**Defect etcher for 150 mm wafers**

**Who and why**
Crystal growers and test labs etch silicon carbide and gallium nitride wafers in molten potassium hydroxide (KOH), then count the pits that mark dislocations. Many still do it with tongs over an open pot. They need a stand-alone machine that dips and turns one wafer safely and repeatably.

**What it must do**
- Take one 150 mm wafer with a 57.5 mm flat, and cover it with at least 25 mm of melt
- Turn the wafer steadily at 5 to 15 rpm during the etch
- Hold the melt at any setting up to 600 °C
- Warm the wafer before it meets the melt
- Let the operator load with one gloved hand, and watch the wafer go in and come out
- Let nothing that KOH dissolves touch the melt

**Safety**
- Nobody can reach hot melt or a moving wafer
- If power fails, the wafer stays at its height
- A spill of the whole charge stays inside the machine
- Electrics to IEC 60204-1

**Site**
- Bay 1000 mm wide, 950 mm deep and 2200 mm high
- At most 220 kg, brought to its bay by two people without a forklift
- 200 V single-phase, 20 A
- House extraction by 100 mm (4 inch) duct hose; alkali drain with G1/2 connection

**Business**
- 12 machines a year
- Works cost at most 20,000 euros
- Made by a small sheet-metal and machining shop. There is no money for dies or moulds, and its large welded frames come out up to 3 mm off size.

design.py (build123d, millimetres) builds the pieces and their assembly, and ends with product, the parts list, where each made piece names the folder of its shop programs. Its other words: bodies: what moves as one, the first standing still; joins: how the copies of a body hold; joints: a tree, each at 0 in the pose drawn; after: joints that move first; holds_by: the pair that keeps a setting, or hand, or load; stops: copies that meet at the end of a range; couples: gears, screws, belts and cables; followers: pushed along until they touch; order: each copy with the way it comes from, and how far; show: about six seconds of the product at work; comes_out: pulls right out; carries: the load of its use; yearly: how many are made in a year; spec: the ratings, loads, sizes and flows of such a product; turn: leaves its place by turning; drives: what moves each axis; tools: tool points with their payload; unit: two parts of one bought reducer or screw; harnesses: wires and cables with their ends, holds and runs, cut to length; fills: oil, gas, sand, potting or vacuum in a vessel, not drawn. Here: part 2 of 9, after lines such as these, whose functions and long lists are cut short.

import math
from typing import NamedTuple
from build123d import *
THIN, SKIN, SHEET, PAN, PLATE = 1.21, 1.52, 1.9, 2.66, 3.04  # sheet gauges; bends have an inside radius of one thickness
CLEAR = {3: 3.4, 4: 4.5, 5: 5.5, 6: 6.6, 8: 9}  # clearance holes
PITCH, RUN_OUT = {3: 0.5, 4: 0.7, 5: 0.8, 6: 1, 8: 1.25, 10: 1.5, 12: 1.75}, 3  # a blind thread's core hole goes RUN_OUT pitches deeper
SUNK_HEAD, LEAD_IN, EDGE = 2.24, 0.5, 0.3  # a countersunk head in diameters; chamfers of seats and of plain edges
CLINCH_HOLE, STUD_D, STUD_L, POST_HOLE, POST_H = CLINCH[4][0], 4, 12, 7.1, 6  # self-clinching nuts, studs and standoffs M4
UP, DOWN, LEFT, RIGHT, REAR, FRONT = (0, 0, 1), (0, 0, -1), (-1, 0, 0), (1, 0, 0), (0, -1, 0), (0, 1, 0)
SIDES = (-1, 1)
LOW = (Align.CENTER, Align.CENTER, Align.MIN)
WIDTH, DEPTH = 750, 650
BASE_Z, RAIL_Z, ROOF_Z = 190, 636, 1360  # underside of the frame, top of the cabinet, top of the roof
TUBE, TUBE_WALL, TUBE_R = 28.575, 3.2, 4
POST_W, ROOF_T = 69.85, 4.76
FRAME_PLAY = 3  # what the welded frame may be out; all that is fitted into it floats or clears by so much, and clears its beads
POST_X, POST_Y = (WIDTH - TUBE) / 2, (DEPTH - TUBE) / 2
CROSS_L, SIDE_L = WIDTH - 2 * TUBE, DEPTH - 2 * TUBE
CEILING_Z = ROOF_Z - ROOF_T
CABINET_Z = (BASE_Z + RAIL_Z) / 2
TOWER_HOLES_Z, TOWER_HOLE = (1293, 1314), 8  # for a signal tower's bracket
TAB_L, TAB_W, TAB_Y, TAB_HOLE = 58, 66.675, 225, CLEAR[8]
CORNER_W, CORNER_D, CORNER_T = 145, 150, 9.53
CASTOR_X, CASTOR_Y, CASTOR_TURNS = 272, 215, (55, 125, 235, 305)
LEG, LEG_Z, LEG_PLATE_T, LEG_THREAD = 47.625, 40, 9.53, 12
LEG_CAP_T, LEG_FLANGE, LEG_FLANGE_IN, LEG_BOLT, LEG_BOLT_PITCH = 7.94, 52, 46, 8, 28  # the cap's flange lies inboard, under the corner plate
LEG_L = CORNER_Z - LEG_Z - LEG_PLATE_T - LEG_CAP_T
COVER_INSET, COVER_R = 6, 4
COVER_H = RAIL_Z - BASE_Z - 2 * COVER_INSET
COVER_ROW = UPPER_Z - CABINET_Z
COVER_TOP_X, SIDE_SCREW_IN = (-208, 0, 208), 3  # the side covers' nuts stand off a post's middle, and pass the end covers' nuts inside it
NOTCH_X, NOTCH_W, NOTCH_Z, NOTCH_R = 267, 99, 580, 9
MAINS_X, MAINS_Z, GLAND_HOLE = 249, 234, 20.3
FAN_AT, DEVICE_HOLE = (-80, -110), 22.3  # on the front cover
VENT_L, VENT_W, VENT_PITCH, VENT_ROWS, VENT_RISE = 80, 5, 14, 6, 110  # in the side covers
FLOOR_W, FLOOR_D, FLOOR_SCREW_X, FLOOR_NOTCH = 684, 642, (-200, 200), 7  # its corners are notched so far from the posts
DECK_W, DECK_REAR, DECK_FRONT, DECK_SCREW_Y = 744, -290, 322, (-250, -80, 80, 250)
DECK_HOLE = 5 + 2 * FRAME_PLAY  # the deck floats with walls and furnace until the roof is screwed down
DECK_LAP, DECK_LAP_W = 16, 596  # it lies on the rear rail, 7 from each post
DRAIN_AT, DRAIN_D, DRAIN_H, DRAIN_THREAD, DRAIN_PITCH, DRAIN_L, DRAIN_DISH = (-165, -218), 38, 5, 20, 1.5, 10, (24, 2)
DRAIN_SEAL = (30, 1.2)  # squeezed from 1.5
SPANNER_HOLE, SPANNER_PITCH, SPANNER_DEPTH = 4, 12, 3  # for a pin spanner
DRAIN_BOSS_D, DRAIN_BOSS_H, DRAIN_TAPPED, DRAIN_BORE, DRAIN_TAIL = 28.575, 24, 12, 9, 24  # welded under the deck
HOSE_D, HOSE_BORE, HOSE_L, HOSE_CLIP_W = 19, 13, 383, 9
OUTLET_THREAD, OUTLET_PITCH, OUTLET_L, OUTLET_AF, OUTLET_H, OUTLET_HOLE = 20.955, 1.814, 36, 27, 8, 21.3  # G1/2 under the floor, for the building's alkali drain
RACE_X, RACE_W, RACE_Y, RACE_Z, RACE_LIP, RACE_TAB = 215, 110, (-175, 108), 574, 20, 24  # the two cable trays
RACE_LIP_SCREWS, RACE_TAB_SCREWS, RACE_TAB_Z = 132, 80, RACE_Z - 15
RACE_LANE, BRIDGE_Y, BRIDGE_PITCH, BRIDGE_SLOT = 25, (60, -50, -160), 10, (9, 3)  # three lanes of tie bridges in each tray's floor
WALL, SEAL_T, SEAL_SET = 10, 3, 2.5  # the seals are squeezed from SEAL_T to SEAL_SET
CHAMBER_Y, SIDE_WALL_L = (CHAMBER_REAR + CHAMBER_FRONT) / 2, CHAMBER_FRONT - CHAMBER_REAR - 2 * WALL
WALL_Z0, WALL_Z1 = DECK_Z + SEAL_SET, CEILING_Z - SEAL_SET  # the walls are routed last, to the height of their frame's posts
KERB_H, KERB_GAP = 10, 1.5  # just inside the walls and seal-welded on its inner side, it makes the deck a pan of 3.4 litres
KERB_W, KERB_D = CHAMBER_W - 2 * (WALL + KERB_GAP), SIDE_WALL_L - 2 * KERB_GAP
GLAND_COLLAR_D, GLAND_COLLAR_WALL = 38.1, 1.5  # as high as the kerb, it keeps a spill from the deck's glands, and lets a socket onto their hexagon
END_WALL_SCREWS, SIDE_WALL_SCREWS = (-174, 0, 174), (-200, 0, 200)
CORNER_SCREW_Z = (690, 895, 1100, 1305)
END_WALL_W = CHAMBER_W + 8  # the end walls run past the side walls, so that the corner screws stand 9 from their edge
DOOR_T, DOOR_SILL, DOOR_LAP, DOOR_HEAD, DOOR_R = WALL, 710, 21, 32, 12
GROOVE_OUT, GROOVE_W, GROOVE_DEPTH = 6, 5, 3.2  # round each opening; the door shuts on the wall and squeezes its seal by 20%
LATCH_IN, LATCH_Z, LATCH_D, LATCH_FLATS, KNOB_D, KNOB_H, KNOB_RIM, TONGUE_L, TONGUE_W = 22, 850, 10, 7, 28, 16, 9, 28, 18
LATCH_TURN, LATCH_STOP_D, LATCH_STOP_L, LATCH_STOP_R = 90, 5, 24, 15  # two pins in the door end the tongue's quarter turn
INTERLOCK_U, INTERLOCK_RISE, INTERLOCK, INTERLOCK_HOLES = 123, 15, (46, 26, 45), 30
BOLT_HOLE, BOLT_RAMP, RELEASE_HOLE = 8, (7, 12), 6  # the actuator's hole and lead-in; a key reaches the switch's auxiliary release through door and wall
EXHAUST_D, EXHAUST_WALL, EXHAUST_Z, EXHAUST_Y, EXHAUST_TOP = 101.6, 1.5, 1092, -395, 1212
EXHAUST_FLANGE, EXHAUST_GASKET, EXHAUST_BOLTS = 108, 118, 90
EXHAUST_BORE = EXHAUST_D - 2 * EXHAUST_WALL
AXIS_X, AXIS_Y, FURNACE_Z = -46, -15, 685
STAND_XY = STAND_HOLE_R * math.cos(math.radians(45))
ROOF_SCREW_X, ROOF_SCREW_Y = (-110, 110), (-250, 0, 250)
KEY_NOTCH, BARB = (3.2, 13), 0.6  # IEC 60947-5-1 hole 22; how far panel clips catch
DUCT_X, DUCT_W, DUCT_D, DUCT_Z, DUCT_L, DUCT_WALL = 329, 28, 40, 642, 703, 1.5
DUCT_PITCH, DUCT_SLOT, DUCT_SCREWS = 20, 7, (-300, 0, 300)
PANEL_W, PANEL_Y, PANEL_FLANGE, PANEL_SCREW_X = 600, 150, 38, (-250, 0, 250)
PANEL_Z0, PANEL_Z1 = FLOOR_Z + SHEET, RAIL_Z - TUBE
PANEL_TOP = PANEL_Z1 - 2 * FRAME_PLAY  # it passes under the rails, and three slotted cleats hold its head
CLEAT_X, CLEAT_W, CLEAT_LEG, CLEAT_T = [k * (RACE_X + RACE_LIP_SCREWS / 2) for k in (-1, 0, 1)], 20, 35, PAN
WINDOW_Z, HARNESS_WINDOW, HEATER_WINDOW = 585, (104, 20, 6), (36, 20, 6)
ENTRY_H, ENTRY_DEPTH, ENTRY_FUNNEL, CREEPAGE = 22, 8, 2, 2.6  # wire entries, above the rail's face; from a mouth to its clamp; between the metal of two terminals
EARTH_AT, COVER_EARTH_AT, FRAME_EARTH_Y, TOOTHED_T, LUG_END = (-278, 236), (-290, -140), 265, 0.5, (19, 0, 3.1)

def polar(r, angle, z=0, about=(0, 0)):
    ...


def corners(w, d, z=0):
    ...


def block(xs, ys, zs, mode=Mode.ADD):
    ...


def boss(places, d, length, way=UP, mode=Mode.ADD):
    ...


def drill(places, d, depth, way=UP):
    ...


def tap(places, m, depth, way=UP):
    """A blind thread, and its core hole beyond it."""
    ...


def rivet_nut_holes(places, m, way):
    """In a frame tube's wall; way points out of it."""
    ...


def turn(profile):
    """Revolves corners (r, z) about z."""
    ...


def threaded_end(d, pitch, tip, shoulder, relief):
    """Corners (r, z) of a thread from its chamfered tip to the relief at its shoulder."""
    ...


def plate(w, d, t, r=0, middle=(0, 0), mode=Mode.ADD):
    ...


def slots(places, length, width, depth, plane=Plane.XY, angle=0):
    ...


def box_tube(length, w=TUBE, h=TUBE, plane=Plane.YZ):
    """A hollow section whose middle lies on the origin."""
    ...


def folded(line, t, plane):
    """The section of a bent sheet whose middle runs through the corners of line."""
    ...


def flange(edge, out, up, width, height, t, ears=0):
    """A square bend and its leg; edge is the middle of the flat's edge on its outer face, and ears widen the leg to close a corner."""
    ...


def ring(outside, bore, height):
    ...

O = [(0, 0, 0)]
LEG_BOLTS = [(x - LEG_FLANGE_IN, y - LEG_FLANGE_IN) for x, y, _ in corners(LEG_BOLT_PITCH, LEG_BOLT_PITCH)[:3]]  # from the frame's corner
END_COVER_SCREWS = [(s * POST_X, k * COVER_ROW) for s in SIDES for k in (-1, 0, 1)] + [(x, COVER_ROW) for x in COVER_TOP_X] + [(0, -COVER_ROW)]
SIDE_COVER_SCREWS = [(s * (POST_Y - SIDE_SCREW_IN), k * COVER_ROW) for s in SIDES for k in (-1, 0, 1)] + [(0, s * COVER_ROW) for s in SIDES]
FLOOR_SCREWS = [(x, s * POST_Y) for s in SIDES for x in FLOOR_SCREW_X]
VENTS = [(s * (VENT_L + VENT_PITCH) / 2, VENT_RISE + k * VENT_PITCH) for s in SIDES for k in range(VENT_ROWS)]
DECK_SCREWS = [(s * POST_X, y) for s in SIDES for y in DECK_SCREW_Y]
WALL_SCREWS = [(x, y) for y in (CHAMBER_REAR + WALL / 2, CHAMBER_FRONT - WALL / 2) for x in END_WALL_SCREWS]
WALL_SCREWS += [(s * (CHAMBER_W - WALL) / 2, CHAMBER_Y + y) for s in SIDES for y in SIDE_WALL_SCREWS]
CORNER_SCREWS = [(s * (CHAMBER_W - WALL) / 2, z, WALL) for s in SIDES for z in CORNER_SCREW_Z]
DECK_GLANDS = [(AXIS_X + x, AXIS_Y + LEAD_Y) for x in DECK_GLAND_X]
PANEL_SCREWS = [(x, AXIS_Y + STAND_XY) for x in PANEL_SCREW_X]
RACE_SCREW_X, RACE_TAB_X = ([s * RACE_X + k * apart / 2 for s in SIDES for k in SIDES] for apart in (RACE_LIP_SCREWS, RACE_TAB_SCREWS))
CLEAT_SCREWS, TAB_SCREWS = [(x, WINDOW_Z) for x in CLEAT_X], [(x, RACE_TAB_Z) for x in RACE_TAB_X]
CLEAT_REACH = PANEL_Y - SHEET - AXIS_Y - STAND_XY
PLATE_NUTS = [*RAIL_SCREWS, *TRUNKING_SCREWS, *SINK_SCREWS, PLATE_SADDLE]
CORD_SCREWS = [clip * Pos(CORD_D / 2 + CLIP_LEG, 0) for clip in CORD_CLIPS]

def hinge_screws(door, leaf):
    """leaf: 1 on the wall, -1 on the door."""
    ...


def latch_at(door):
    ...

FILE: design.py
def latch_stops(door):
    """The pins that the tongue's flanks meet when it is shut and when it is open."""
    (u, z), flank = latch_at(door), (TONGUE_W + LATCH_STOP_D) / 2
    return [(u + LATCH_STOP_R, z - flank), (u - flank, z + LATCH_STOP_R)]


def interlock_at(door):
    return (INTERLOCK_U, door[1] + INTERLOCK_RISE)


def interlock_screws(door, rise):
    """rise: above the opening's head."""
    return [(INTERLOCK_U + s * INTERLOCK_HOLES / 2, door[1] + rise) for s in SIDES]


# ---- Catalogue units
COUPLING_D, COUPLING_L, COUPLING_HUB, COUPLING_BORE = 25, 32, 11, 8

CASTOR_D = 75  # wheel diameter
CASTOR_W = 25  # tread width
CASTOR_H = 100  # total height, floor to plate top
CASTOR_PL = 77  # plate length
CASTOR_PW = 67  # plate width
CASTOR_PT = 2.5  # plate thickness
CASTOR_HX = 61.5  # bolt holes apart, along the plate's length
CASTOR_HY = 51.5  # bolt holes apart, along its width
CASTOR_HOLE = 8.2  # bolt hole
CASTOR_OFF = 30  # axle behind the swivel axis
CASTOR_HUB = 32  # hub length, between the fork's legs
CASTOR_AXLE = 8  # axle bolt
CASTOR_T = 2.5  # fork sheet thickness
CASTOR_RACE = 50  # diameter of the swivel bearing
CASTOR_RH = 9  # height of the swivel bearing


def make_castor_plate():
    with BuildPart() as plate:
        with Locations((0, 0, -CASTOR_PT / 2)):
            Box(CASTOR_PL, CASTOR_PW, CASTOR_PT)
        fillet(plate.edges().filter_by(Axis.Z), 2.5 * CASTOR_PT)
        with GridLocations(CASTOR_HX, CASTOR_HY, 2, 2):
            Hole(CASTOR_HOLE / 2)
        with Locations((0, 0, -CASTOR_PT)):  # upper ball race
            Cone(0.36 * CASTOR_RACE, 0.46 * CASTOR_RACE, 0.45 * CASTOR_RH, rotation=(180, 0, 0), align=(Align.CENTER, Align.CENTER, Align.MIN))
        floor = CASTOR_PT + CASTOR_RH + CASTOR_T
        boss(O, CASTOR_AXLE + 2, floor + 0.2, DOWN)  # king pin, riveted under the fork
        with Locations((0, 0, -floor - 0.2)):
            Cone(0.8 * CASTOR_AXLE + 1, 0.6 * CASTOR_AXLE, 0.3 * CASTOR_AXLE, rotation=(180, 0, 0), align=(Align.CENTER, Align.CENTER, Align.MIN))
        Cylinder(0.8 * CASTOR_AXLE, CASTOR_PT, mode=Mode.SUBTRACT)  # the pin's head lies sunk in the plate
    return plate.part


def make_castor_fork():
    top, axle = -CASTOR_PT - CASTOR_RH, CASTOR_D / 2 - CASTOR_H
    with BuildPart() as fork:
        with BuildSketch(Plane.YZ):  # bent sheet: a crown and two legs
            with Locations((0, top - CASTOR_H)):
                RectangleRounded(CASTOR_HUB + 2 * CASTOR_T, 2 * CASTOR_H, 2.5 * CASTOR_T)
                RectangleRounded(CASTOR_HUB, 2 * CASTOR_H - 2 * CASTOR_T, 1.5 * CASTOR_T, mode=Mode.SUBTRACT)
        extrude(amount=2 * CASTOR_D, both=True)
        with BuildSketch(Plane.XZ):  # outline from the side
            with Locations((-CASTOR_OFF, axle)):
                Circle(1.3 * CASTOR_AXLE)
            with Locations((0, top - CASTOR_RH / 2)):
                Rectangle(CASTOR_RACE, CASTOR_RH)
            make_hull()
        extrude(amount=CASTOR_D, both=True, mode=Mode.INTERSECT)
        with Locations((0, 0, top)):  # lower ball race
            Cone(CASTOR_RACE / 2, 0.46 * CASTOR_RACE, 0.5 * CASTOR_RH, align=(Align.CENTER, Align.CENTER, Align.MIN))
        with Locations((0, 0, top)):
            Cylinder(CASTOR_AXLE / 2 + 1.1, 3 * CASTOR_RH, mode=Mode.SUBTRACT)
        with Locations(Location((-CASTOR_OFF, 0, axle), (90, 0, 0))):
            Cylinder(CASTOR_AXLE / 2, CASTOR_HUB + 2 * CASTOR_T + 1.6 * CASTOR_AXLE)
        for side in (-1, 1):  # bolt head and nut
            with BuildSketch(Plane((-CASTOR_OFF, side * (CASTOR_HUB / 2 + CASTOR_T), axle), (1, 0, 0), (0, side, 0))):
                RegularPolygon(0.8 * CASTOR_AXLE, 6, major_radius=False)
            extrude(amount=0.65 * CASTOR_AXLE)
    return fork.part


def make_castor_wheel():
    with BuildPart() as wheel:
        with Locations(Location((-CASTOR_OFF, 0, CASTOR_D / 2 - CASTOR_H), (90, 0, 0))):
            Cylinder(CASTOR_D / 2, CASTOR_W)
        fillet(wheel.edges().filter_by(GeomType.CIRCLE), 0.16 * CASTOR_W)
        for side in (-1, 1):
            with Locations(Location((-CASTOR_OFF, side * CASTOR_W / 2, CASTOR_D / 2 - CASTOR_H), (90, 0, 0))):
                Cylinder(0.38 * CASTOR_D, 0.06 * CASTOR_W, mode=Mode.SUBTRACT)  # the rim lies in from the tread
                Cylinder(0.33 * CASTOR_D, 0.6 * CASTOR_W, mode=Mode.SUBTRACT)
        with Locations(Location((-CASTOR_OFF, 0, CASTOR_D / 2 - CASTOR_H), (90, 0, 0))):
            Cylinder(0.9 * CASTOR_AXLE + 2, CASTOR_HUB - 0.4)
            Cylinder(CASTOR_AXLE / 2 + 0.1, 2 * CASTOR_HUB, mode=Mode.SUBTRACT)
    return wheel.part


GEAR_MOTOR_D = 37  # gearbox diameter
GEAR_MOTOR_GEARS = 26.5  # gearbox length
GEAR_MOTOR_CAN = 34.5  # motor diameter
GEAR_MOTOR_CAN_L = 30.8  # motor length behind the gearbox
GEAR_MOTOR_OFF = 7  # shaft from the gearbox's middle
GEAR_MOTOR_SHAFT = 6  # shaft diameter
GEAR_MOTOR_FLAT = 5.5  # shaft over its flat
GEAR_MOTOR_SHAFT_L = 21  # shaft's end from the front
GEAR_MOTOR_FLAT_L = 12  # length of the flat
GEAR_MOTOR_BOSS = 12  # boss round the shaft, diameter
GEAR_MOTOR_BOSS_H = 6  # boss height
GEAR_MOTOR_RING = 31  # circle of the six M3 threads, diameter
GEAR_MOTOR_TAGS, GEAR_MOTOR_TAG_L = 22, 6  # solder tags, apart and long


def make_gear_motor_motor():
    end = -GEAR_MOTOR_GEARS - GEAR_MOTOR_CAN_L
    top = Align.CENTER, Align.CENTER, Align.MAX
    with BuildPart() as motor:
        with Locations((0, -GEAR_MOTOR_OFF, 0)):
            Cylinder(GEAR_MOTOR_D / 2, 3, align=top)  # front plate
            Cylinder(GEAR_MOTOR_D / 2 - 0.3, GEAR_MOTOR_GEARS, align=top)
            with Locations((0, 0, 1 - GEAR_MOTOR_GEARS)):
                Cylinder(GEAR_MOTOR_D / 2, 1, align=top)
            with Locations((0, 0, -GEAR_MOTOR_GEARS)):
                Cylinder(GEAR_MOTOR_CAN / 2, GEAR_MOTOR_CAN_L, align=top)
            with PolarLocations(GEAR_MOTOR_RING / 2, 6, 30):
                Cylinder(1.5, 6, mode=Mode.SUBTRACT)
        fillet(motor.edges().filter_by(GeomType.CIRCLE).group_by(Axis.Z)[0], 2)
        Cylinder(GEAR_MOTOR_BOSS / 2, GEAR_MOTOR_BOSS_H, align=(Align.CENTER, Align.CENTER, Align.MIN))
        Cylinder(GEAR_MOTOR_SHAFT / 2 + 0.03, 2 * GEAR_MOTOR_BOSS_H, mode=Mode.SUBTRACT)
        with Locations((0, -GEAR_MOTOR_OFF, end)):
            Cylinder(5, 2.5, align=top)  # rear bearing
        with Locations(*[(s * GEAR_MOTOR_TAGS / 2, -GEAR_MOTOR_OFF, end) for s in SIDES]):
            Box(0.5, 3, GEAR_MOTOR_TAG_L, align=top)
    return motor.part


def make_gear_motor_shaft():
    with BuildPart() as shaft:
        with Locations((0, 0, -GEAR_MOTOR_BOSS_H + 0.1)):
            Cylinder(GEAR_MOTOR_SHAFT / 2, GEAR_MOTOR_SHAFT_L + GEAR_MOTOR_BOSS_H - 0.1, align=(Align.CENTER, Align.CENTER, Align.MIN))
        chamfer(shaft.edges().group_by(Axis.Z)[-1], 0.5)
        with Locations((0, GEAR_MOTOR_FLAT - GEAR_MOTOR_SHAFT / 2, GEAR_MOTOR_SHAFT_L - GEAR_MOTOR_FLAT_L)):
            Box(GEAR_MOTOR_SHAFT, GEAR_MOTOR_SHAFT, GEAR_MOTOR_FLAT_L, align=(Align.CENTER, Align.MIN, Align.MIN), mode=Mode.SUBTRACT)
    return shaft.part


BALL_SCREW_D0 = 12  # screw diameter
BALL_SCREW_LT = 330  # threaded length
BALL_SCREW_ND = 24  # nut body diameter, g6
BALL_SCREW_NL = 40  # nut length
BALL_SCREW_FD = 40  # flange diameter
BALL_SCREW_FT = 10  # flange thickness
BALL_SCREW_FLAT = 30  # width over the flange's flats
BALL_SCREW_PCD = 32  # bolt circle
BALL_SCREW_HOLE = 4.5  # screw hole
BALL_SCREW_ANGLES = [0, 45, 135, 180, 225, 315]  # where the screw holes lie; the flats face along y
BALL_SCREW_OIL = 6  # grease hole in the flange's flat, M6 x 1
BALL_SCREW_J = 10  # journal for the fixed bearing, h6; its end is threaded for the lock nut
BALL_SCREW_JL = 36  # length of that journal and its thread
BALL_SCREW_JT = 16  # length of the thread
BALL_SCREW_JP = 1  # pitch of the thread
BALL_SCREW_B = 8  # drive end, h7, for a coupling or pulley
BALL_SCREW_BL = 15  # drive end length
BALL_SCREW_K = 8  # journal for the floating bearing, h6
BALL_SCREW_KL = 10  # its length
BALL_SCREW_KB = 7  # width of the floating bearing, from the shoulder to the circlip groove
BALL_SCREW_GD = 7.6  # circlip groove diameter
BALL_SCREW_GW = 0.9  # circlip groove width


def make_ball_screw_screw():
    low = (Align.CENTER, Align.CENTER, Align.MIN)
    with BuildPart() as screw:
        Cylinder(BALL_SCREW_D0 / 2, BALL_SCREW_LT, align=low)  # the ball thread, at its major diameter
        chamfer(screw.edges().filter_by(GeomType.CIRCLE), 0.05 * BALL_SCREW_D0)
        with Locations((0, 0, -BALL_SCREW_JL)):
            Cylinder(BALL_SCREW_J / 2, BALL_SCREW_JL, align=low)
        with Locations((0, 0, -BALL_SCREW_JL - BALL_SCREW_BL)):
            Cylinder(BALL_SCREW_B / 2, BALL_SCREW_BL, align=low)
        with Locations((0, 0, BALL_SCREW_LT)):
            Cylinder(BALL_SCREW_K / 2, BALL_SCREW_KL, align=low)
        ends = screw.edges().filter_by(GeomType.CIRCLE).sort_by(Axis.Z)
        chamfer([ends[0], ends[-1]], 0.5)
        with BuildSketch(Plane.XY.offset(BALL_SCREW_LT + BALL_SCREW_KB)):  # circlip groove
            Circle(BALL_SCREW_K / 2 + 1)
            Circle(BALL_SCREW_GD / 2, mode=Mode.SUBTRACT)
        extrude(amount=BALL_SCREW_GW, mode=Mode.SUBTRACT)
        with BuildSketch(Plane.XY.offset(BALL_SCREW_JT - BALL_SCREW_JL)):  # run-out of the lock nut's thread
            Circle(BALL_SCREW_J / 2 + 1)
            Circle(BALL_SCREW_J / 2 - 0.7 * BALL_SCREW_JP, mode=Mode.SUBTRACT)
        extrude(amount=1.5 * BALL_SCREW_JP, mode=Mode.SUBTRACT)
    return screw.part

def make_ball_screw_nut():
    with BuildPart() as nut:
        with Locations((0, 0, -BALL_SCREW_FT)):
            Cylinder(BALL_SCREW_FD / 2, BALL_SCREW_FT, align=LOW)
            Box(BALL_SCREW_FD, BALL_SCREW_FLAT, BALL_SCREW_FT, align=LOW, mode=Mode.INTERSECT)
        drill([polar(BALL_SCREW_PCD / 2, a) for a in BALL_SCREW_ANGLES], BALL_SCREW_HOLE, BALL_SCREW_FT, DOWN)
        boss(O, BALL_SCREW_ND, BALL_SCREW_NL - BALL_SCREW_FT)
        chamfer(nut.edges().filter_by(GeomType.CIRCLE).sort_by(Axis.Z)[-1], 0.8)
        Hole(BALL_SCREW_D0 / 2 + 0.2)
        with Locations((0, 0, -BALL_SCREW_FT), (0, 0, BALL_SCREW_NL - BALL_SCREW_FT)):  # seats of the wipers
            Cylinder(BALL_SCREW_D0 / 2 + 0.25 * (BALL_SCREW_ND - BALL_SCREW_D0), 2, mode=Mode.SUBTRACT)
        drill([(0, -BALL_SCREW_FLAT / 2, -BALL_SCREW_FT / 2)], BALL_SCREW_OIL, (BALL_SCREW_FLAT - BALL_SCREW_D0) / 2 - 1, FRONT)
    return nut.part


GUIDE_L = 340  # rail length; cut to order
GUIDE_WR = 15  # rail width
GUIDE_HR = 10  # rail height
GUIDE_WAIST = 12.6  # rail width between the ball tracks
GUIDE_PITCH = 40  # rail holes' pitch
GUIDE_END = 6  # least distance from a rail hole to the rail's end
GUIDE_HOLE = 3.5  # rail's screw hole
GUIDE_HEAD = 6  # counterbore diameter
GUIDE_SINK = 4.5  # counterbore depth
GUIDE_H = 16  # height from the rail's underside to the carriage's top
GUIDE_GAP = 4  # carriage's height above the rail's underside
GUIDE_W = 32  # carriage width
GUIDE_LC = 58.8  # carriage length over its end caps
GUIDE_LB = 43.4  # length of its steel block
GUIDE_BX = 25  # carriage holes' pitch along the rail
GUIDE_BY = 25  # carriage holes' pitch across
GUIDE_TH = 3  # carriage holes' thread
GUIDE_DEEP = 4  # carriage holes' thread depth


def guide_bar(length, play):  # the rail's section, grown by the play, drawn along x
    w, n, h = GUIDE_WR / 2 + play, GUIDE_WAIST / 2 + play, GUIDE_HR
    with BuildPart() as bar:
        with BuildSketch(Plane.YZ):
            with BuildLine():
                Polyline((0, -play), (w, -play), (w, h * 0.45), (n, h * 0.58), (n, h * 0.68), (w, h * 0.8), (w, h * 0.95 + play), (w - h * 0.05, h + play), (0, h + play), close=True)
            make_face()
            mirror(about=Plane.YZ)
        extrude(amount=length / 2, both=True)
    return bar.part


def make_guide_rail():
    count = int((GUIDE_L - 2 * GUIDE_END) // GUIDE_PITCH) + 1
    with BuildPart() as rail:
        add(guide_bar(GUIDE_L, 0))
        with Locations((0, 0, GUIDE_HR)):
            with GridLocations(GUIDE_PITCH, 1, count, 1):
                CounterBoreHole(GUIDE_HOLE / 2, GUIDE_HEAD / 2, GUIDE_SINK)
    return rail.part


def make_guide_carriage():
    with BuildPart() as carriage:
        with Locations((0, 0, GUIDE_H)):
            Box(GUIDE_LB, GUIDE_W, GUIDE_H - GUIDE_GAP, align=(Align.CENTER, Align.CENTER, Align.MAX))
        chamfer(carriage.edges().filter_by(Axis.X).group_by(Axis.Z)[-1], GUIDE_H * 0.02)
        with Locations((0, 0, GUIDE_GAP)):  # the plastic end caps, a little smaller than the block
            Box(GUIDE_LC, GUIDE_W * 0.97, (GUIDE_H - GUIDE_GAP) * 0.95, align=(Align.CENTER, Align.CENTER, Align.MIN))
        with Locations((GUIDE_LC / 2 - GUIDE_H * 0.04, 0, GUIDE_GAP), (GUIDE_H * 0.04 - GUIDE_LC / 2, 0, GUIDE_GAP)):  # the line between cap and end seal
            Box(0.3, GUIDE_W, GUIDE_H, align=(Align.CENTER, Align.CENTER, Align.MIN), mode=Mode.SUBTRACT)
            Box(0.3, GUIDE_W * 0.94, (GUIDE_H - GUIDE_GAP) * 0.92, align=(Align.CENTER, Align.CENTER, Align.MIN))
        add(guide_bar(GUIDE_LC, 0.15), mode=Mode.SUBTRACT)
        with Locations((0, 0, GUIDE_H - GUIDE_DEEP / 2)):
            with GridLocations(GUIDE_BX, GUIDE_BY, 2, 2):
                Cylinder(GUIDE_TH / 2, GUIDE_DEEP, mode=Mode.SUBTRACT)
    return carriage.part


HMI_W = 140  # front frame, width
HMI_H = 116  # front frame, height
HMI_CW = 123  # cut-out, width
HMI_CH = 99  # cut-out, height
HMI_FRONT = 6  # frame's height over the panel
HMI_BACK = 35  # depth behind the panel's front face
HMI_VW = 95  # screen, width
HMI_VH = 54  # screen, height
HMI_SOCKET_Z = -21  # the row of sockets in its underside


def panel_clips(cut, t):
    """Four sprung barbs that catch behind a sheet t thick, left and right of its cut-out."""
    with BuildSketch(Plane.XZ.offset(cut / 4), Plane.XZ.offset(-cut / 4)) as barbs:
        Polygon((cut / 2 - 1, -t - 9), (cut / 2 + BARB, -t - 1), (cut / 2 + BARB, -t), (cut / 2 - 1, -t), align=None)
        mirror(about=Plane.YZ)
    extrude(barbs.sketch, amount=5, both=True)


def make_hmi_housing():
    with BuildPart() as housing:
        Box(HMI_W, HMI_H, HMI_FRONT, align=(Align.CENTER, Align.CENTER, Align.MIN))
        fillet(housing.edges().filter_by(Axis.Z), 4)
        Box(HMI_CW - 1, HMI_CH - 1, HMI_BACK, align=(Align.CENTER, Align.CENTER, Align.MAX))
        with Locations((0, 0, HMI_FRONT)):
            Box(HMI_VW, HMI_VH, 1.5, align=(Align.CENTER, Align.CENTER, Align.MAX), mode=Mode.SUBTRACT)
        with Locations((0, -HMI_CH / 2, HMI_SOCKET_Z)):
            with GridLocations(HMI_CW / 6, 1, 4, 1):
                Box(16.5, 14, 11.5, mode=Mode.SUBTRACT)  # sockets for four-way terminal plugs, pitch 3.81
        panel_clips(HMI_CW, SHEET)
    return housing.part


def make_hmi_screen():
    with BuildPart() as screen:
        with Locations((0, 0, HMI_FRONT - 1.5)):
            Box(HMI_VW - 0.2, HMI_VH - 0.2, 1.2, align=(Align.CENTER, Align.CENTER, Align.MIN))
    return screen.part


CONTROLLER_W = 48  # width of the front
CONTROLLER_H = 48  # height of the front
CONTROLLER_FRONT = 11  # how far the front stands over the panel
CONTROLLER_BODY_W = 44.4  # width of the body
CONTROLLER_BODY_H = 44.4  # height of the body
CONTROLLER_DEPTH = 84  # body behind the panel's front, with the terminals
CONTROLLER_ROWS = 6  # screw terminals in a column, of two
CONTROLLER_PITCH = 6.2  # terminal to terminal


def make_controller_case():
    key = 0.15 * min(CONTROLLER_W, CONTROLLER_H)
    with BuildPart() as case:
        with Locations((0, 0, CONTROLLER_FRONT / 2)):
            Box(CONTROLLER_W, CONTROLLER_H, CONTROLLER_FRONT)
        chamfer(case.edges().group_by(Axis.Z)[-1], 1.5)
        with Locations((0, 0.13 * CONTROLLER_H, CONTROLLER_FRONT)):
            Box(0.86 * CONTROLLER_W, 0.64 * CONTROLLER_H, 1.2, mode=Mode.SUBTRACT)  # window
        with Locations((0, -0.35 * CONTROLLER_H, CONTROLLER_FRONT)):
            with GridLocations(0.21 * CONTROLLER_W, 0, 4, 1):
                Box(1.1 * key, 0.7 * key, 1.2)  # keys: set, shift, down, up
        with Locations((0, 0, -CONTROLLER_DEPTH / 2)):
            Box(CONTROLLER_BODY_W, CONTROLLER_BODY_H, CONTROLLER_DEPTH)
        for side in (-1, 1):
            with Locations((side * (CONTROLLER_BODY_W / 2 - 5), 0, -CONTROLLER_DEPTH)):
                Box(10, CONTROLLER_ROWS * CONTROLLER_PITCH, 10, mode=Mode.SUBTRACT)
                with GridLocations(0, CONTROLLER_PITCH, 1, CONTROLLER_ROWS + 1):
                    Box(10, 0.9, 10)  # ribs between the terminals
        with Locations((0, 0, -CONTROLLER_DEPTH - 5)):
            Box(CONTROLLER_BODY_W, CONTROLLER_BODY_H, 10, mode=Mode.SUBTRACT)
    return case.part


def make_controller_clamp():
    with BuildPart() as clamp:
        with Locations((0, 0, -SHEET - 5)):
            Box(CONTROLLER_BODY_W + 3.4, CONTROLLER_BODY_H + 3.4, 10)
        with Locations((0, 0, -SHEET - 19)):
            Box(0.5 * CONTROLLER_BODY_W, CONTROLLER_BODY_H + 2.8, 18)  # tongues that catch on the body
        with Locations((0, 0, -SHEET - 15)):
            Box(CONTROLLER_BODY_W + 0.2, CONTROLLER_BODY_H + 0.2, 40, mode=Mode.SUBTRACT)
    return clamp.part


def make_controller_terminals():
    with BuildPart() as terminals:
        with Locations((0, 0, -CONTROLLER_DEPTH + 4.5)):
            with GridLocations(CONTROLLER_BODY_W - 9, CONTROLLER_PITCH, 2, CONTROLLER_ROWS):
                Box(7, CONTROLLER_PITCH - 1.2, 1)
        with Locations((0, 0, -CONTROLLER_DEPTH + 3)):
            with GridLocations(CONTROLLER_BODY_W - 9, CONTROLLER_PITCH, 2, CONTROLLER_ROWS):
                Cylinder(2.5, 2)
        with Locations((0, 0, -CONTROLLER_DEPTH + 2)):
            with GridLocations(CONTROLLER_BODY_W - 9, CONTROLLER_PITCH, 2, CONTROLLER_ROWS):
                Box(5, 0.8, 1.6, mode=Mode.SUBTRACT)
    return terminals.part


ESTOP_D = 22  # threaded body in the hole
ESTOP_COLLAR = 29.5  # collar diameter
ESTOP_COLLAR_H = 11  # collar height
ESTOP_HEAD = 40  # mushroom head diameter
ESTOP_HEAD_H = 19  # head height
ESTOP_RISE = 39  # head's top above the panel
ESTOP_TRAVEL = 5  # travel to the latch
ESTOP_THREAD_L = 13  # length of the threaded body
ESTOP_NUT = 29  # fixing ring diameter
ESTOP_NUT_H = 6  # fixing ring height
ESTOP_DEEP = 47  # depth behind the panel's front
ESTOP_BLOCK_W = 10  # width of one contact block
ESTOP_BLOCK_L = 38  # length of the contact blocks
ESTOP_BLOCKS = 3  # contact blocks side by side: two safety channels and the heater
CONTACT_POLES = 28  # between a contact block's two poles
CONTACT_TWIN, CONTACT_ENTRY = 4.4, 3  # each pole has two spring clamps, entered from behind: apart, and bore


def make_estop_body():
    with BuildPart() as body:
        Cylinder(ESTOP_COLLAR / 2, ESTOP_COLLAR_H, align=(Align.CENTER, Align.CENTER, Align.MIN))
        fillet(body.edges().group_by(Axis.Z)[-1], 1.2)
        Cylinder(ESTOP_D / 2, ESTOP_THREAD_L, rotation=(180, 0, 0), align=(Align.CENTER, Align.CENTER, Align.MIN))
        with Locations((0, 0, ESTOP_COLLAR_H)):
            Cylinder(0.41 * ESTOP_D + 0.15, 2 * ESTOP_TRAVEL + 2, mode=Mode.SUBTRACT)  # the head's stem slides here
    return body.part


def make_estop_head():
    with BuildPart() as head:
        with Locations((0, 0, ESTOP_RISE - ESTOP_HEAD_H / 2)):
            Cylinder(ESTOP_HEAD / 2, ESTOP_HEAD_H)
        fillet(head.edges().group_by(Axis.Z)[-1], 0.5 * ESTOP_HEAD_H)
        fillet(head.edges().group_by(Axis.Z)[0], 1.5)
        with Locations((0, 0, ESTOP_COLLAR_H - 0.8)):
            Cylinder(0.41 * ESTOP_D, ESTOP_RISE - ESTOP_COLLAR_H - 2, align=(Align.CENTER, Align.CENTER, Align.MIN))
        with BuildSketch(Plane.XY.offset(ESTOP_RISE)):  # arrows that show the way to turn
            for a in (0, 120, 240):
                SlotArc(CenterArc((0, 0), 0.19 * ESTOP_HEAD, a, 60), 0.035 * ESTOP_HEAD)
                with Locations(Location(polar(0.19 * ESTOP_HEAD, a), (0, 0, a + 30))):
                    RegularPolygon(0.07 * ESTOP_HEAD, 3)
        extrude(amount=-0.7, mode=Mode.SUBTRACT)
    return head.part


def make_estop_nut():
    with BuildPart() as nut:
        with Locations((0, 0, -SHEET - ESTOP_NUT_H / 2)):
            Cylinder(ESTOP_NUT / 2, ESTOP_NUT_H)
            with PolarLocations(ESTOP_NUT / 2, 12):
                Cylinder(0.05 * ESTOP_NUT, ESTOP_NUT_H, mode=Mode.SUBTRACT)
            Cylinder(ESTOP_D / 2, ESTOP_NUT_H, mode=Mode.SUBTRACT)
    return nut.part


def make_estop_contacts():
    top = -ESTOP_THREAD_L
    with BuildPart() as contacts:
        with Locations((0, 0, top - 3)):
            Box(ESTOP_COLLAR, ESTOP_COLLAR, 6)  # coupling on the body's end
        fillet(contacts.edges().filter_by(Axis.Z), 2)
        with Locations((0, 0, (top - 6 - ESTOP_DEEP) / 2)):
            with GridLocations(ESTOP_BLOCK_W, 0, ESTOP_BLOCKS, 1):
                Box(ESTOP_BLOCK_W - 0.3, ESTOP_BLOCK_L, ESTOP_DEEP + top - 6)
        drill([(x + k * ESTOP_BLOCK_W, y, z) for k in (-1, 0, 1) for x, y, z in corners(CONTACT_TWIN, CONTACT_POLES, -ESTOP_DEEP)], CONTACT_ENTRY, ENTRY_DEPTH)
    return contacts.part


BUTTON_BEZEL = 29.5  # bezel diameter
BUTTON_BEZEL_H = 11  # bezel height
BUTTON_THREAD = 22  # barrel thread, major diameter
BUTTON_BUTTON = 22.5  # button diameter
BUTTON_TRAVEL = 4  # button travel
BUTTON_BLOCK_L = 40  # contact block length, along y
BUTTON_DEPTH = 52  # depth behind the panel's front


def make_button_barrel():
    with BuildPart() as barrel:
        with Locations((0, 0, BUTTON_BEZEL_H / 2)):
            Cylinder(BUTTON_BEZEL / 2, BUTTON_BEZEL_H)
        chamfer(barrel.edges().sort_by(Axis.Z)[-1], 2.2)
        with Locations((0, 0, -9)):
            Cylinder(BUTTON_THREAD / 2, 18)
        with Locations((0, 0, 1)):
            Cylinder(BUTTON_BUTTON / 2 + 0.15, 20, align=(Align.CENTER, Align.CENTER, Align.MIN), mode=Mode.SUBTRACT)
        with Locations((0, BUTTON_THREAD / 2, -0.8)):
            Box(3, 2.4, 1.6)  # key for the notch in the panel
    return barrel.part


def make_button_button():
    with BuildPart() as button:
        with Locations((0, 0, 1.2 + BUTTON_TRAVEL)):
            Cylinder(BUTTON_BUTTON / 2, BUTTON_BEZEL_H - 1.2 - BUTTON_TRAVEL, align=(Align.CENTER, Align.CENTER, Align.MIN))
        fillet(button.edges().sort_by(Axis.Z)[-1], 0.8)
    return button.part


def make_button_nut():
    with BuildPart() as nut:
        with BuildSketch(Plane.XY.offset(-SHEET)):
            Circle(14)
            with PolarLocations(14, 12):
                Circle(1, mode=Mode.SUBTRACT)  # grips for the ring spanner
            Circle(BUTTON_THREAD / 2 + 0.05, mode=Mode.SUBTRACT)
        extrude(amount=-5)
    return nut.part


def make_button_blocks():
    with BuildPart() as blocks:
        with BuildSketch(Plane.XY.offset(-14)):
            RectangleRounded(30, BUTTON_BLOCK_L, 2)  # collar that clips on the barrel
        extrude(amount=-10)
        with Locations((0, 0, -14)):
            Cylinder(BUTTON_THREAD / 2 + 0.05, 8, mode=Mode.SUBTRACT)
        with Locations((0, 0, -12 - BUTTON_DEPTH / 2)):
            Box(9.6, BUTTON_BLOCK_L - 2, BUTTON_DEPTH - 24)
        drill(corners(CONTACT_TWIN, CONTACT_POLES, -BUTTON_DEPTH), CONTACT_ENTRY, ENTRY_DEPTH)
    return blocks.part


SSR_L = 60  # length
SSR_W = 45  # width
SSR_H = 23  # height
SSR_BASE = 3  # metal base's thickness
SSR_SEAT = 14  # the terminals' level
SSR_PITCH = 47.6  # between the two mounting holes
SSR_HOLE = 4.5  # mounting hole, and slot at the other end
SSR_TY = 12.7  # terminals, from the middle line
SSR_M1 = 4  # mains terminal screws, M
SSR_M2 = 3  # control terminal screws, M


def make_ssr_base():
    with BuildPart() as base:
        with Locations((0, 0, SSR_BASE / 2)):
            Box(SSR_L, SSR_W, SSR_BASE)
        fillet(base.edges().filter_by(Axis.Z), 2)
        with Locations((-SSR_PITCH / 2, 0, SSR_BASE), (SSR_PITCH / 2, 0, SSR_BASE)):
            Hole(SSR_HOLE / 2)
        with Locations((SSR_PITCH / 2 + 10, 0, SSR_BASE / 2)):
            Box(20, SSR_HOLE, SSR_BASE, mode=Mode.SUBTRACT)
    return base.part


def make_ssr_body():
    tall = SSR_H - SSR_BASE
    with BuildPart() as body:
        with Locations((0, 0, SSR_BASE + tall / 2)):
            Box(SSR_L - 1, SSR_W - 1, tall)
        fillet(body.edges().filter_by(Axis.Z), 2)
        fillet(body.faces().sort_by(Axis.Z)[-1].edges(), 0.8)
        for end in (-1, 1):
            with Locations((end * SSR_PITCH / 2, 0, SSR_BASE + tall / 2)):  # room for the mounting screw's head
                Cylinder(SSR_HOLE + 0.5, tall, mode=Mode.SUBTRACT)
            with Locations((end * (SSR_PITCH / 2 + 10), 0, SSR_BASE + tall / 2)):
                Box(20, 2 * SSR_HOLE + 1, tall, mode=Mode.SUBTRACT)
            with Locations(*[(end * (SSR_PITCH / 2 + 3), side * SSR_TY, SSR_SEAT + 10) for side in (-1, 1)]):
                Box(17, 11, 20, mode=Mode.SUBTRACT)
        with Locations((8, 0, SSR_H)):
            Cylinder(1.5, 2, mode=Mode.SUBTRACT)
    return body.part


def make_ssr_terminals():
    with BuildPart() as terminals:
        for end, size in ((-1, SSR_M1), (1, SSR_M2)):
            for side in (-1, 1):
                with Locations((end * (SSR_PITCH / 2 + 0.5), side * SSR_TY, SSR_SEAT + 0.5)):
                    Box(10, 9, 1)
                with Locations((end * (SSR_PITCH / 2 + 0.5), side * SSR_TY, SSR_SEAT + 1 + 0.35 * size)):
                    Cylinder(size, 0.7 * size)
                with Locations((end * (SSR_PITCH / 2 + 0.5), side * SSR_TY, SSR_SEAT + 1 + 0.7 * size)):
                    Box(0.3 * size, 1.3 * size, 0.6 * size, mode=Mode.SUBTRACT)
                    Box(1.3 * size, 0.3 * size, 0.6 * size, mode=Mode.SUBTRACT)
    return terminals.part


FAN_W = 116.5  # grille, width and height
FAN_CUT = 92  # square cut-out
FAN_FRONT = 16  # height over the wall
FAN_BACK = 50  # depth behind the wall's outer face
FAN_FAN = 75  # fan diameter
FAN_SOCKET = (FAN_FAN / 2 + 4, -28, -35)  # mouth of the socket for a two-way terminal plug, pitch 3.81


def make_fan_grille():
    with BuildPart() as grille:
        Box(FAN_W, FAN_W, FAN_FRONT, align=(Align.CENTER, Align.CENTER, Align.MIN))
        chamfer(grille.edges().group_by(Axis.Z)[-1], FAN_FRONT * 0.4)
        Box(FAN_CUT - 1, FAN_CUT - 1, 18, align=(Align.CENTER, Align.CENTER, Align.MAX))
        Box(FAN_FAN + 8, FAN_FAN + 8, FAN_BACK, align=(Align.CENTER, Align.CENTER, Align.MAX))
        drill([(0, 0, -FAN_BACK)], FAN_FAN, FAN_BACK - 14)
        boss([(0, 0, -FAN_BACK)], 0.4 * FAN_FAN, FAN_BACK - 14)  # motor
        with Locations(FAN_SOCKET):
            Box(13, 9, 11.5, mode=Mode.SUBTRACT)
        with Locations((0, 0, FAN_FRONT)):
            with GridLocations(1, 12, 1, int(FAN_CUT * 0.85 // 12)):
                Box(FAN_CUT * 0.85, 6, FAN_FRONT, mode=Mode.SUBTRACT)  # louvres
        panel_clips(FAN_CUT, SKIN)
    return grille.part


GREASE_NIPPLE_D = 6  # thread, major diameter
GREASE_NIPPLE_DEEP = 5.5  # length of the thread
GREASE_NIPPLE_AF = 9  # hexagon, across flats
GREASE_NIPPLE_BODY = 8  # height of the hexagon
GREASE_NIPPLE_ANGLE = 45  # the head's lean from the thread's axis
GREASE_NIPPLE_Z = 4.5  # height at which the head's axis leaves the thread's
GREASE_NIPPLE_OUT = 5.0  # along the head's axis to its foot
GREASE_NIPPLE_HEAD = 6.5  # diameter of the head's bead, which the coupler grips


def make_grease_nipple_nipple():
    lean = math.radians(GREASE_NIPPLE_ANGLE)
    along = (math.sin(lean), 0, math.cos(lean))
    with BuildPart() as nipple:
        Cylinder(GREASE_NIPPLE_D / 2, GREASE_NIPPLE_DEEP, align=(Align.CENTER, Align.CENTER, Align.MAX))
        chamfer(nipple.edges().group_by(Axis.Z)[0], 0.6)
        with BuildSketch():
            RegularPolygon(GREASE_NIPPLE_AF / 2, 6, major_radius=False, rotation=30)  # a flat faces +x
        extrude(amount=GREASE_NIPPLE_BODY)
        with BuildSketch(Plane(origin=(0, 0, GREASE_NIPPLE_Z), x_dir=(along[2], 0, -along[0]), z_dir=(0, -1, 0))):  # half the head
            f = GREASE_NIPPLE_OUT
            Polygon((0, 0), (3, 0), (3, f), (2.45, f + 1.4), (2.45, f + 2.8), (GREASE_NIPPLE_HEAD / 2, f + 3.8), (GREASE_NIPPLE_HEAD / 2, f + 4.9), (1.6, f + 7.5), (0, f + 7.5), align=None)
        revolve(axis=Axis((0, 0, GREASE_NIPPLE_Z), along))
        with Locations(Plane(origin=(0, 0, GREASE_NIPPLE_Z), x_dir=(along[2], 0, -along[0]), z_dir=along).offset(GREASE_NIPPLE_OUT + 7.5)):
            Cylinder(1, 1, mode=Mode.SUBTRACT)
            with Locations((0, 0, -0.9)):
                Sphere(0.9)  # the ball that closes it
        with Locations((0, 0, -GREASE_NIPPLE_DEEP)):
            Cylinder(1.25, GREASE_NIPPLE_DEEP + GREASE_NIPPLE_Z, align=(Align.CENTER, Align.CENTER, Align.MIN), mode=Mode.SUBTRACT)
    return nipple.part


# ---- Frame: rails lie along x with their outer face toward -y
def rail(length, outer=(), top=(), under=()):
    """A frame tube that takes rivet nuts M5 in its outer face, its top and its underside."""
    with BuildPart() as p:
        box_tube(length)
        for xs, way in ((outer, REAR), (top, UP), (under, DOWN)):
            if xs:
                rivet_nut_holes([Vector(x, 0) + Vector(way) * TUBE / 2 for x in xs], 5, way)
    return p.part


def make_lower_cross_rail():
    return rail(CROSS_L, outer=[0], top=FLOOR_SCREW_X)


def make_upper_cross_rail():
    return rail(CROSS_L, outer=COVER_TOP_X)


def make_lower_side_rail():
    return rail(SIDE_L, outer=[0])


def make_upper_side_rail():
    return rail(SIDE_L, outer=[0], top=DECK_SCREW_Y)


def make_deck_bearer():
    return rail(CROSS_L, under=sorted({*CLEAT_X, *RACE_SCREW_X}))


def make_roof_rear_rail():
    return rail(WIDTH - 2 * POST_W, top=ROOF_SCREW_X)


def make_roof_front_rail():
    return rail(WIDTH - 2 * PLATE, top=ROOF_SCREW_X)


def make_roof_side_rail():
    return rail(SIDE_L, top=ROOF_SCREW_Y)


def make_corner_post():
    with BuildPart() as p:
        box_tube(RAIL_Z - BASE_Z, plane=Plane.XY)
        rivet_nut_holes([(0, -TUBE / 2, k * COVER_ROW) for k in (-1, 0, 1)], 5, REAR)
        rivet_nut_holes([(-TUBE / 2, SIDE_SCREW_IN, k * COVER_ROW) for k in (-1, 0, 1)], 5, LEFT)
    return p.part


def make_right_rear_post():
    x, z = (WIDTH - POST_W) / 2, (RAIL_Z + CEILING_Z) / 2
    with BuildPart() as p:
        box_tube(CEILING_Z - RAIL_Z, POST_W, plane=Plane.XY)
        drill([(POST_X - x, -TUBE / 2, h - z) for h in TOWER_HOLES_Z], TOWER_HOLE, TUBE_WALL, FRONT)
        rivet_nut_holes([(DUCT_X - x, -TUBE / 2, DUCT_Z + DUCT_L / 2 + h - z) for h in DUCT_SCREWS], 4, REAR)
    return p.part


def make_left_rear_post():
    return mirror(make_right_rear_post(), Plane.YZ)


def make_anchor_tab():
    with BuildPart() as p:
        box_tube(TAB_L, TAB_W)
        Hole(TAB_HOLE / 2)
    return p.part


def tube_cap(width):
    """Welded over a tube's open end, to keep fumes and wash water out."""
    with BuildPart() as p:
        plate(width, TUBE, PLATE, TUBE_R)
    return p.part


def make_tab_cap():
    return tube_cap(TAB_W)


def make_rail_cap():
    return tube_cap(TUBE)


def make_corner_plate():
    """The origin is the frame's corner, at half the thickness, so that one plate serves all four."""
    with BuildPart() as p:
        block((-CORNER_W, 0), (-CORNER_D, 0), (-CORNER_T / 2, CORNER_T / 2))
        with Locations(*LEG_BOLTS):
            Hole(LEG_BOLT / 2)
        with Locations((CASTOR_X - WIDTH / 2, CASTOR_Y - DEPTH / 2)):
            with GridLocations(CASTOR_HX, CASTOR_HY, 2, 2):
                Hole(8 / 2)
    return p.part


def make_leg():
    with BuildPart() as p:
        box_tube(LEG_L, LEG, LEG, Plane.XY)
    return p.part


def make_leg_plate():  # tapped for the foot
    with BuildPart() as p:
        plate(LEG, LEG, LEG_PLATE_T, TUBE_R)
        Hole(LEG_THREAD / 2)
    return p.part


def make_leg_cap():
    """The origin is the frame's corner. Three screws beside the leg hold it square while its foot is turned."""
    with BuildPart() as p:
        plate(LEG, LEG, LEG_CAP_T, TUBE_R, (-LEG / 2, -LEG / 2))
        plate(LEG_FLANGE, LEG_FLANGE, LEG_CAP_T, 2 * TUBE_R, (-LEG_FLANGE_IN, -LEG_FLANGE_IN))
        drill(LEG_BOLTS, CLEAR[LEG_BOLT], LEG_CAP_T)
    return p.part


# ---- Cabinet: covers are seen from outside, about their middle
def make_rear_cover():
    with BuildPart() as p:
        plate(WIDTH - 2 * COVER_INSET, COVER_H, SKIN, COVER_R)
        for s in SIDES:
            plate(NOTCH_W, COVER_H, SKIN, NOTCH_R, (s * NOTCH_X, NOTCH_Z - CABINET_Z + COVER_H / 2), Mode.SUBTRACT)
        fillet(p.edges().filter_by(Axis.Z).group_by(Axis.Y)[-1].sort_by(Axis.X)[1:-1], COVER_R)
        drill(END_COVER_SCREWS, CLEAR[5], SKIN)
        drill([(MAINS_X, MAINS_Z - CABINET_Z)], GLAND_HOLE, SKIN)
    return p.part


def make_front_cover():
    with BuildPart() as p:
        plate(WIDTH - 2 * COVER_INSET, COVER_H, SKIN, COVER_R)
        plate(FAN_CUT, FAN_CUT, SKIN, 0, FAN_AT, Mode.SUBTRACT)
        drill(END_COVER_SCREWS, CLEAR[5], SKIN)
    return p.part


def make_side_cover():
    with BuildPart() as p:
        plate(DEPTH - 2 * COVER_INSET, COVER_H, SKIN, COVER_R)
        for s in SIDES:
            plate(TAB_W + 10, 2 * TUBE, SKIN, COVER_R, (s * TAB_Y, -COVER_H / 2), Mode.SUBTRACT)
        slots(VENTS, VENT_L, VENT_W, SKIN)
        drill(SIDE_COVER_SCREWS, CLEAR[5], SKIN)
    return p.part


def make_cabinet_floor():
    with BuildPart() as p:
        plate(FLOOR_W, SIDE_L - 2 * FLOOR_NOTCH, SHEET, COVER_R / 2)
        plate(CROSS_L - 2 * FLOOR_NOTCH, FLOOR_D, SHEET, COVER_R)
        drill(FLOOR_SCREWS, CLEAR[5], SHEET)
        drill(PANEL_SCREWS, CLINCH_HOLE, SHEET)
        drill([DRAIN_AT], OUTLET_HOLE, SHEET)
        drill([screw.position for screw in CORD_SCREWS], CLINCH_HOLE, SHEET)
    return p.part


def make_deck():
    with BuildPart() as p:
        plate(DECK_W, DECK_FRONT - DECK_REAR, PLATE, COVER_R, (0, (DECK_FRONT + DECK_REAR) / 2))
        plate(DECK_LAP_W, 2 * DECK_LAP, PLATE, COVER_R, (0, DECK_REAR))
        drill(DECK_SCREWS, DECK_HOLE, PLATE)
        drill(WALL_SCREWS, CLEAR[5], PLATE)
        drill(DECK_GLANDS + [DRAIN_AT], GLAND_HOLE, PLATE)
    return p.part


def kerb(length):
    with BuildPart() as p:
        plate(length, KERB_H, PLATE)
    return p.part


def make_end_kerb():
    return kerb(KERB_W)


def make_side_kerb():
    return kerb(KERB_D - 2 * PLATE)


def make_gland_collar():
    return ring(GLAND_COLLAR_D, GLAND_COLLAR_D - 2 * GLAND_COLLAR_WALL, KERB_H)


def make_drain_plug():
    """Shuts the deck's wash-down hole on a flat seal; M20 x 1.5."""
    r, under, dish, deep = DRAIN_D / 2, DRAIN_SEAL[1], DRAIN_DISH[0] / 2, DRAIN_DISH[1]
    with BuildPart() as p:
        turn([(0, -DRAIN_L), *threaded_end(DRAIN_THREAD, DRAIN_PITCH, -DRAIN_L, under, 3), (r, under),
              (r, DRAIN_H), (dish + deep, DRAIN_H), (dish, DRAIN_H - deep), (0, DRAIN_H - deep)])
        fillet(p.edges().filter_by(GeomType.CIRCLE).group_by(Axis.Z)[-1].sort_by(SortBy.RADIUS)[-1], 3)
        drill([(s * SPANNER_PITCH / 2, 0, DRAIN_H - deep) for s in SIDES], SPANNER_HOLE, SPANNER_DEPTH, DOWN)
    return p.part

def make_drain_socket():
    """Takes the plug at its top, and the hose on a barbed tail."""
    r, tail, bore, core = DRAIN_BOSS_D / 2, HOSE_BORE / 2, DRAIN_BORE / 2, (DRAIN_THREAD - DRAIN_PITCH) / 2
    end, floor = -DRAIN_BOSS_H - DRAIN_TAIL, -DRAIN_TAPPED - RUN_OUT * DRAIN_PITCH
    with BuildPart() as p:
        turn([(bore, end), (tail - LEAD_IN, end), (tail + BARB, end + 6), (tail + BARB, end + 7), (tail, end + 7), (tail, -DRAIN_BOSS_H), (r, -DRAIN_BOSS_H), (r, 0),
              (core, 0), (core, floor), (bore, floor - (core - bore) / math.tan(math.radians(59)))])
        drill(O, DRAIN_THREAD, DRAIN_TAPPED, DOWN)
    return p.part


def make_cable_tray():
    """Hangs by its lips under the rear bearer; a tab at its front end is screwed to the control plate."""
    t, front = SKIN, PANEL_Y - SHEET
    half = [(RACE_W / 2, RACE_Z - t / 2), (RACE_W / 2, PANEL_Z1 - t / 2), (RACE_W / 2 + RACE_LIP, PANEL_Z1 - t / 2)]
    tab_w = RACE_TAB_SCREWS + RACE_LIP
    with BuildPart() as p:
        extrude(folded([*((-x, z) for x, z in half[::-1]), *half], t, Plane.XZ.offset(-RACE_Y[0])), amount=RACE_Y[1] - RACE_Y[0], dir=FRONT)
        block((-tab_w / 2, tab_w / 2), (RACE_Y[1], front - 2 * t), (RACE_Z - t, RACE_Z))
        flange((0, front - 2 * t, RACE_Z), FRONT, DOWN, tab_w, RACE_TAB, t)
        drill([(s * RACE_TAB_SCREWS / 2, front, RACE_TAB_Z) for s in SIDES], CLINCH_HOLE, t, REAR)
        drill([(s * RACE_LIP_SCREWS / 2, AXIS_Y - STAND_XY, PANEL_Z1) for s in SIDES], CLEAR[5], t, DOWN)
        slots([(k * RACE_LANE + s * BRIDGE_PITCH / 2, y) for k in (-1, 0, 1) for s in SIDES for y in BRIDGE_Y], *BRIDGE_SLOT, -t, Plane.XY.offset(RACE_Z), 90)
    return p.part


def make_control_plate():
    """Seen from the front: its face lies on z = 0, and y is the height."""
    low, t = PANEL_Z0 + SHEET / 2, SHEET
    with BuildPart() as p:
        extrude(folded([(low, -PANEL_FLANGE), (low, -t / 2), (PANEL_TOP, -t / 2)], t, Plane.YZ), amount=PANEL_W / 2, both=True)
        drill([(x, PANEL_Z0, y - PANEL_Y) for x, y in PANEL_SCREWS], CLEAR[4], t, FRONT)
        drill(PLATE_NUTS, CLINCH_HOLE, t, DOWN)
        slots(CLEAT_SCREWS + TAB_SCREWS, CLEAR[4] + 2 * FRAME_PLAY, CLEAR[4], -t, angle=90)
        drill([EARTH_AT], STUD_D, t, DOWN)
        for u, (w, h, r) in ((-RACE_X, HARNESS_WINDOW), (RACE_X, HARNESS_WINDOW), (-AXIS_X, HEATER_WINDOW)):
            plate(w, h, -t, r, (u, WINDOW_Z), Mode.SUBTRACT)
    return p.part


def make_plate_cleat():
    """The origin is on its heel: one leg slides under the front bearer, the other hangs behind the control plate."""
    t = CLEAT_T
    with BuildPart() as p:
        extrude(folded([(-CLEAT_LEG, -t / 2), (-t / 2, -t / 2), (-t / 2, -CLEAT_LEG)], t, Plane.YZ), amount=CLEAT_W / 2, both=True)
        slots([(0, -CLEAT_REACH)], CLEAR[5] + 2 * FRAME_PLAY, CLEAR[5], -t, angle=90)
        drill([(0, 0, WINDOW_Z - PANEL_Z1)], CLINCH_HOLE, t, REAR)
    return p.part


# ---- Chamber: walls and doors are seen from outside, with their inner face on z = 0 and y the height
def wall(width, screws):
    plate(width, WALL_Z1 - WALL_Z0, WALL, 0, (0, (WALL_Z0 + WALL_Z1) / 2))
    tap([(u, WALL_Z0, WALL / 2) for u in screws], 5, 17, FRONT)
    tap([(u, WALL_Z1, WALL / 2) for u in screws], 5, 17, REAR)


def end_wall():
    wall(END_WALL_W, END_WALL_SCREWS)
    drill(CORNER_SCREWS, CLEAR[4], WALL, DOWN)


def side_wall():
    wall(SIDE_WALL_L, SIDE_WALL_SCREWS)
    for s in SIDES:
        tap([(s * SIDE_WALL_L / 2, z, WALL / 2) for z in CORNER_SCREW_Z], 4, 13, (-s, 0, 0))


def doorway(door):
    w, h, middle = door[0], door[1] - DOOR_SILL, (0, (door[1] + DOOR_SILL) / 2)
    plate(w, h, WALL, DOOR_R, middle, Mode.SUBTRACT)
    with BuildSketch(Plane.XY.offset(WALL)) as groove:
        with Locations(middle):
            for out, mode in ((GROOVE_OUT + GROOVE_W / 2, Mode.ADD), (GROOVE_OUT - GROOVE_W / 2, Mode.SUBTRACT)):
                RectangleRounded(w + 2 * out, h + 2 * out, DOOR_R + out, mode=mode)
    extrude(groove.sketch, amount=-GROOVE_DEPTH, mode=Mode.SUBTRACT)
    drill(hinge_screws(door, 1) + interlock_screws(door, INTERLOCK_RISE), 4, WALL)
    drill([interlock_at(door)], RELEASE_HOLE, WALL)


def make_rear_wall():
    with BuildPart() as p:
        end_wall()
        drill([(0, EXHAUST_Z)], EXHAUST_BORE, WALL)
        drill([(x, EXHAUST_Z + y) for x, y, _ in corners(EXHAUST_BOLTS, EXHAUST_BOLTS)], 5, WALL)
    return p.part
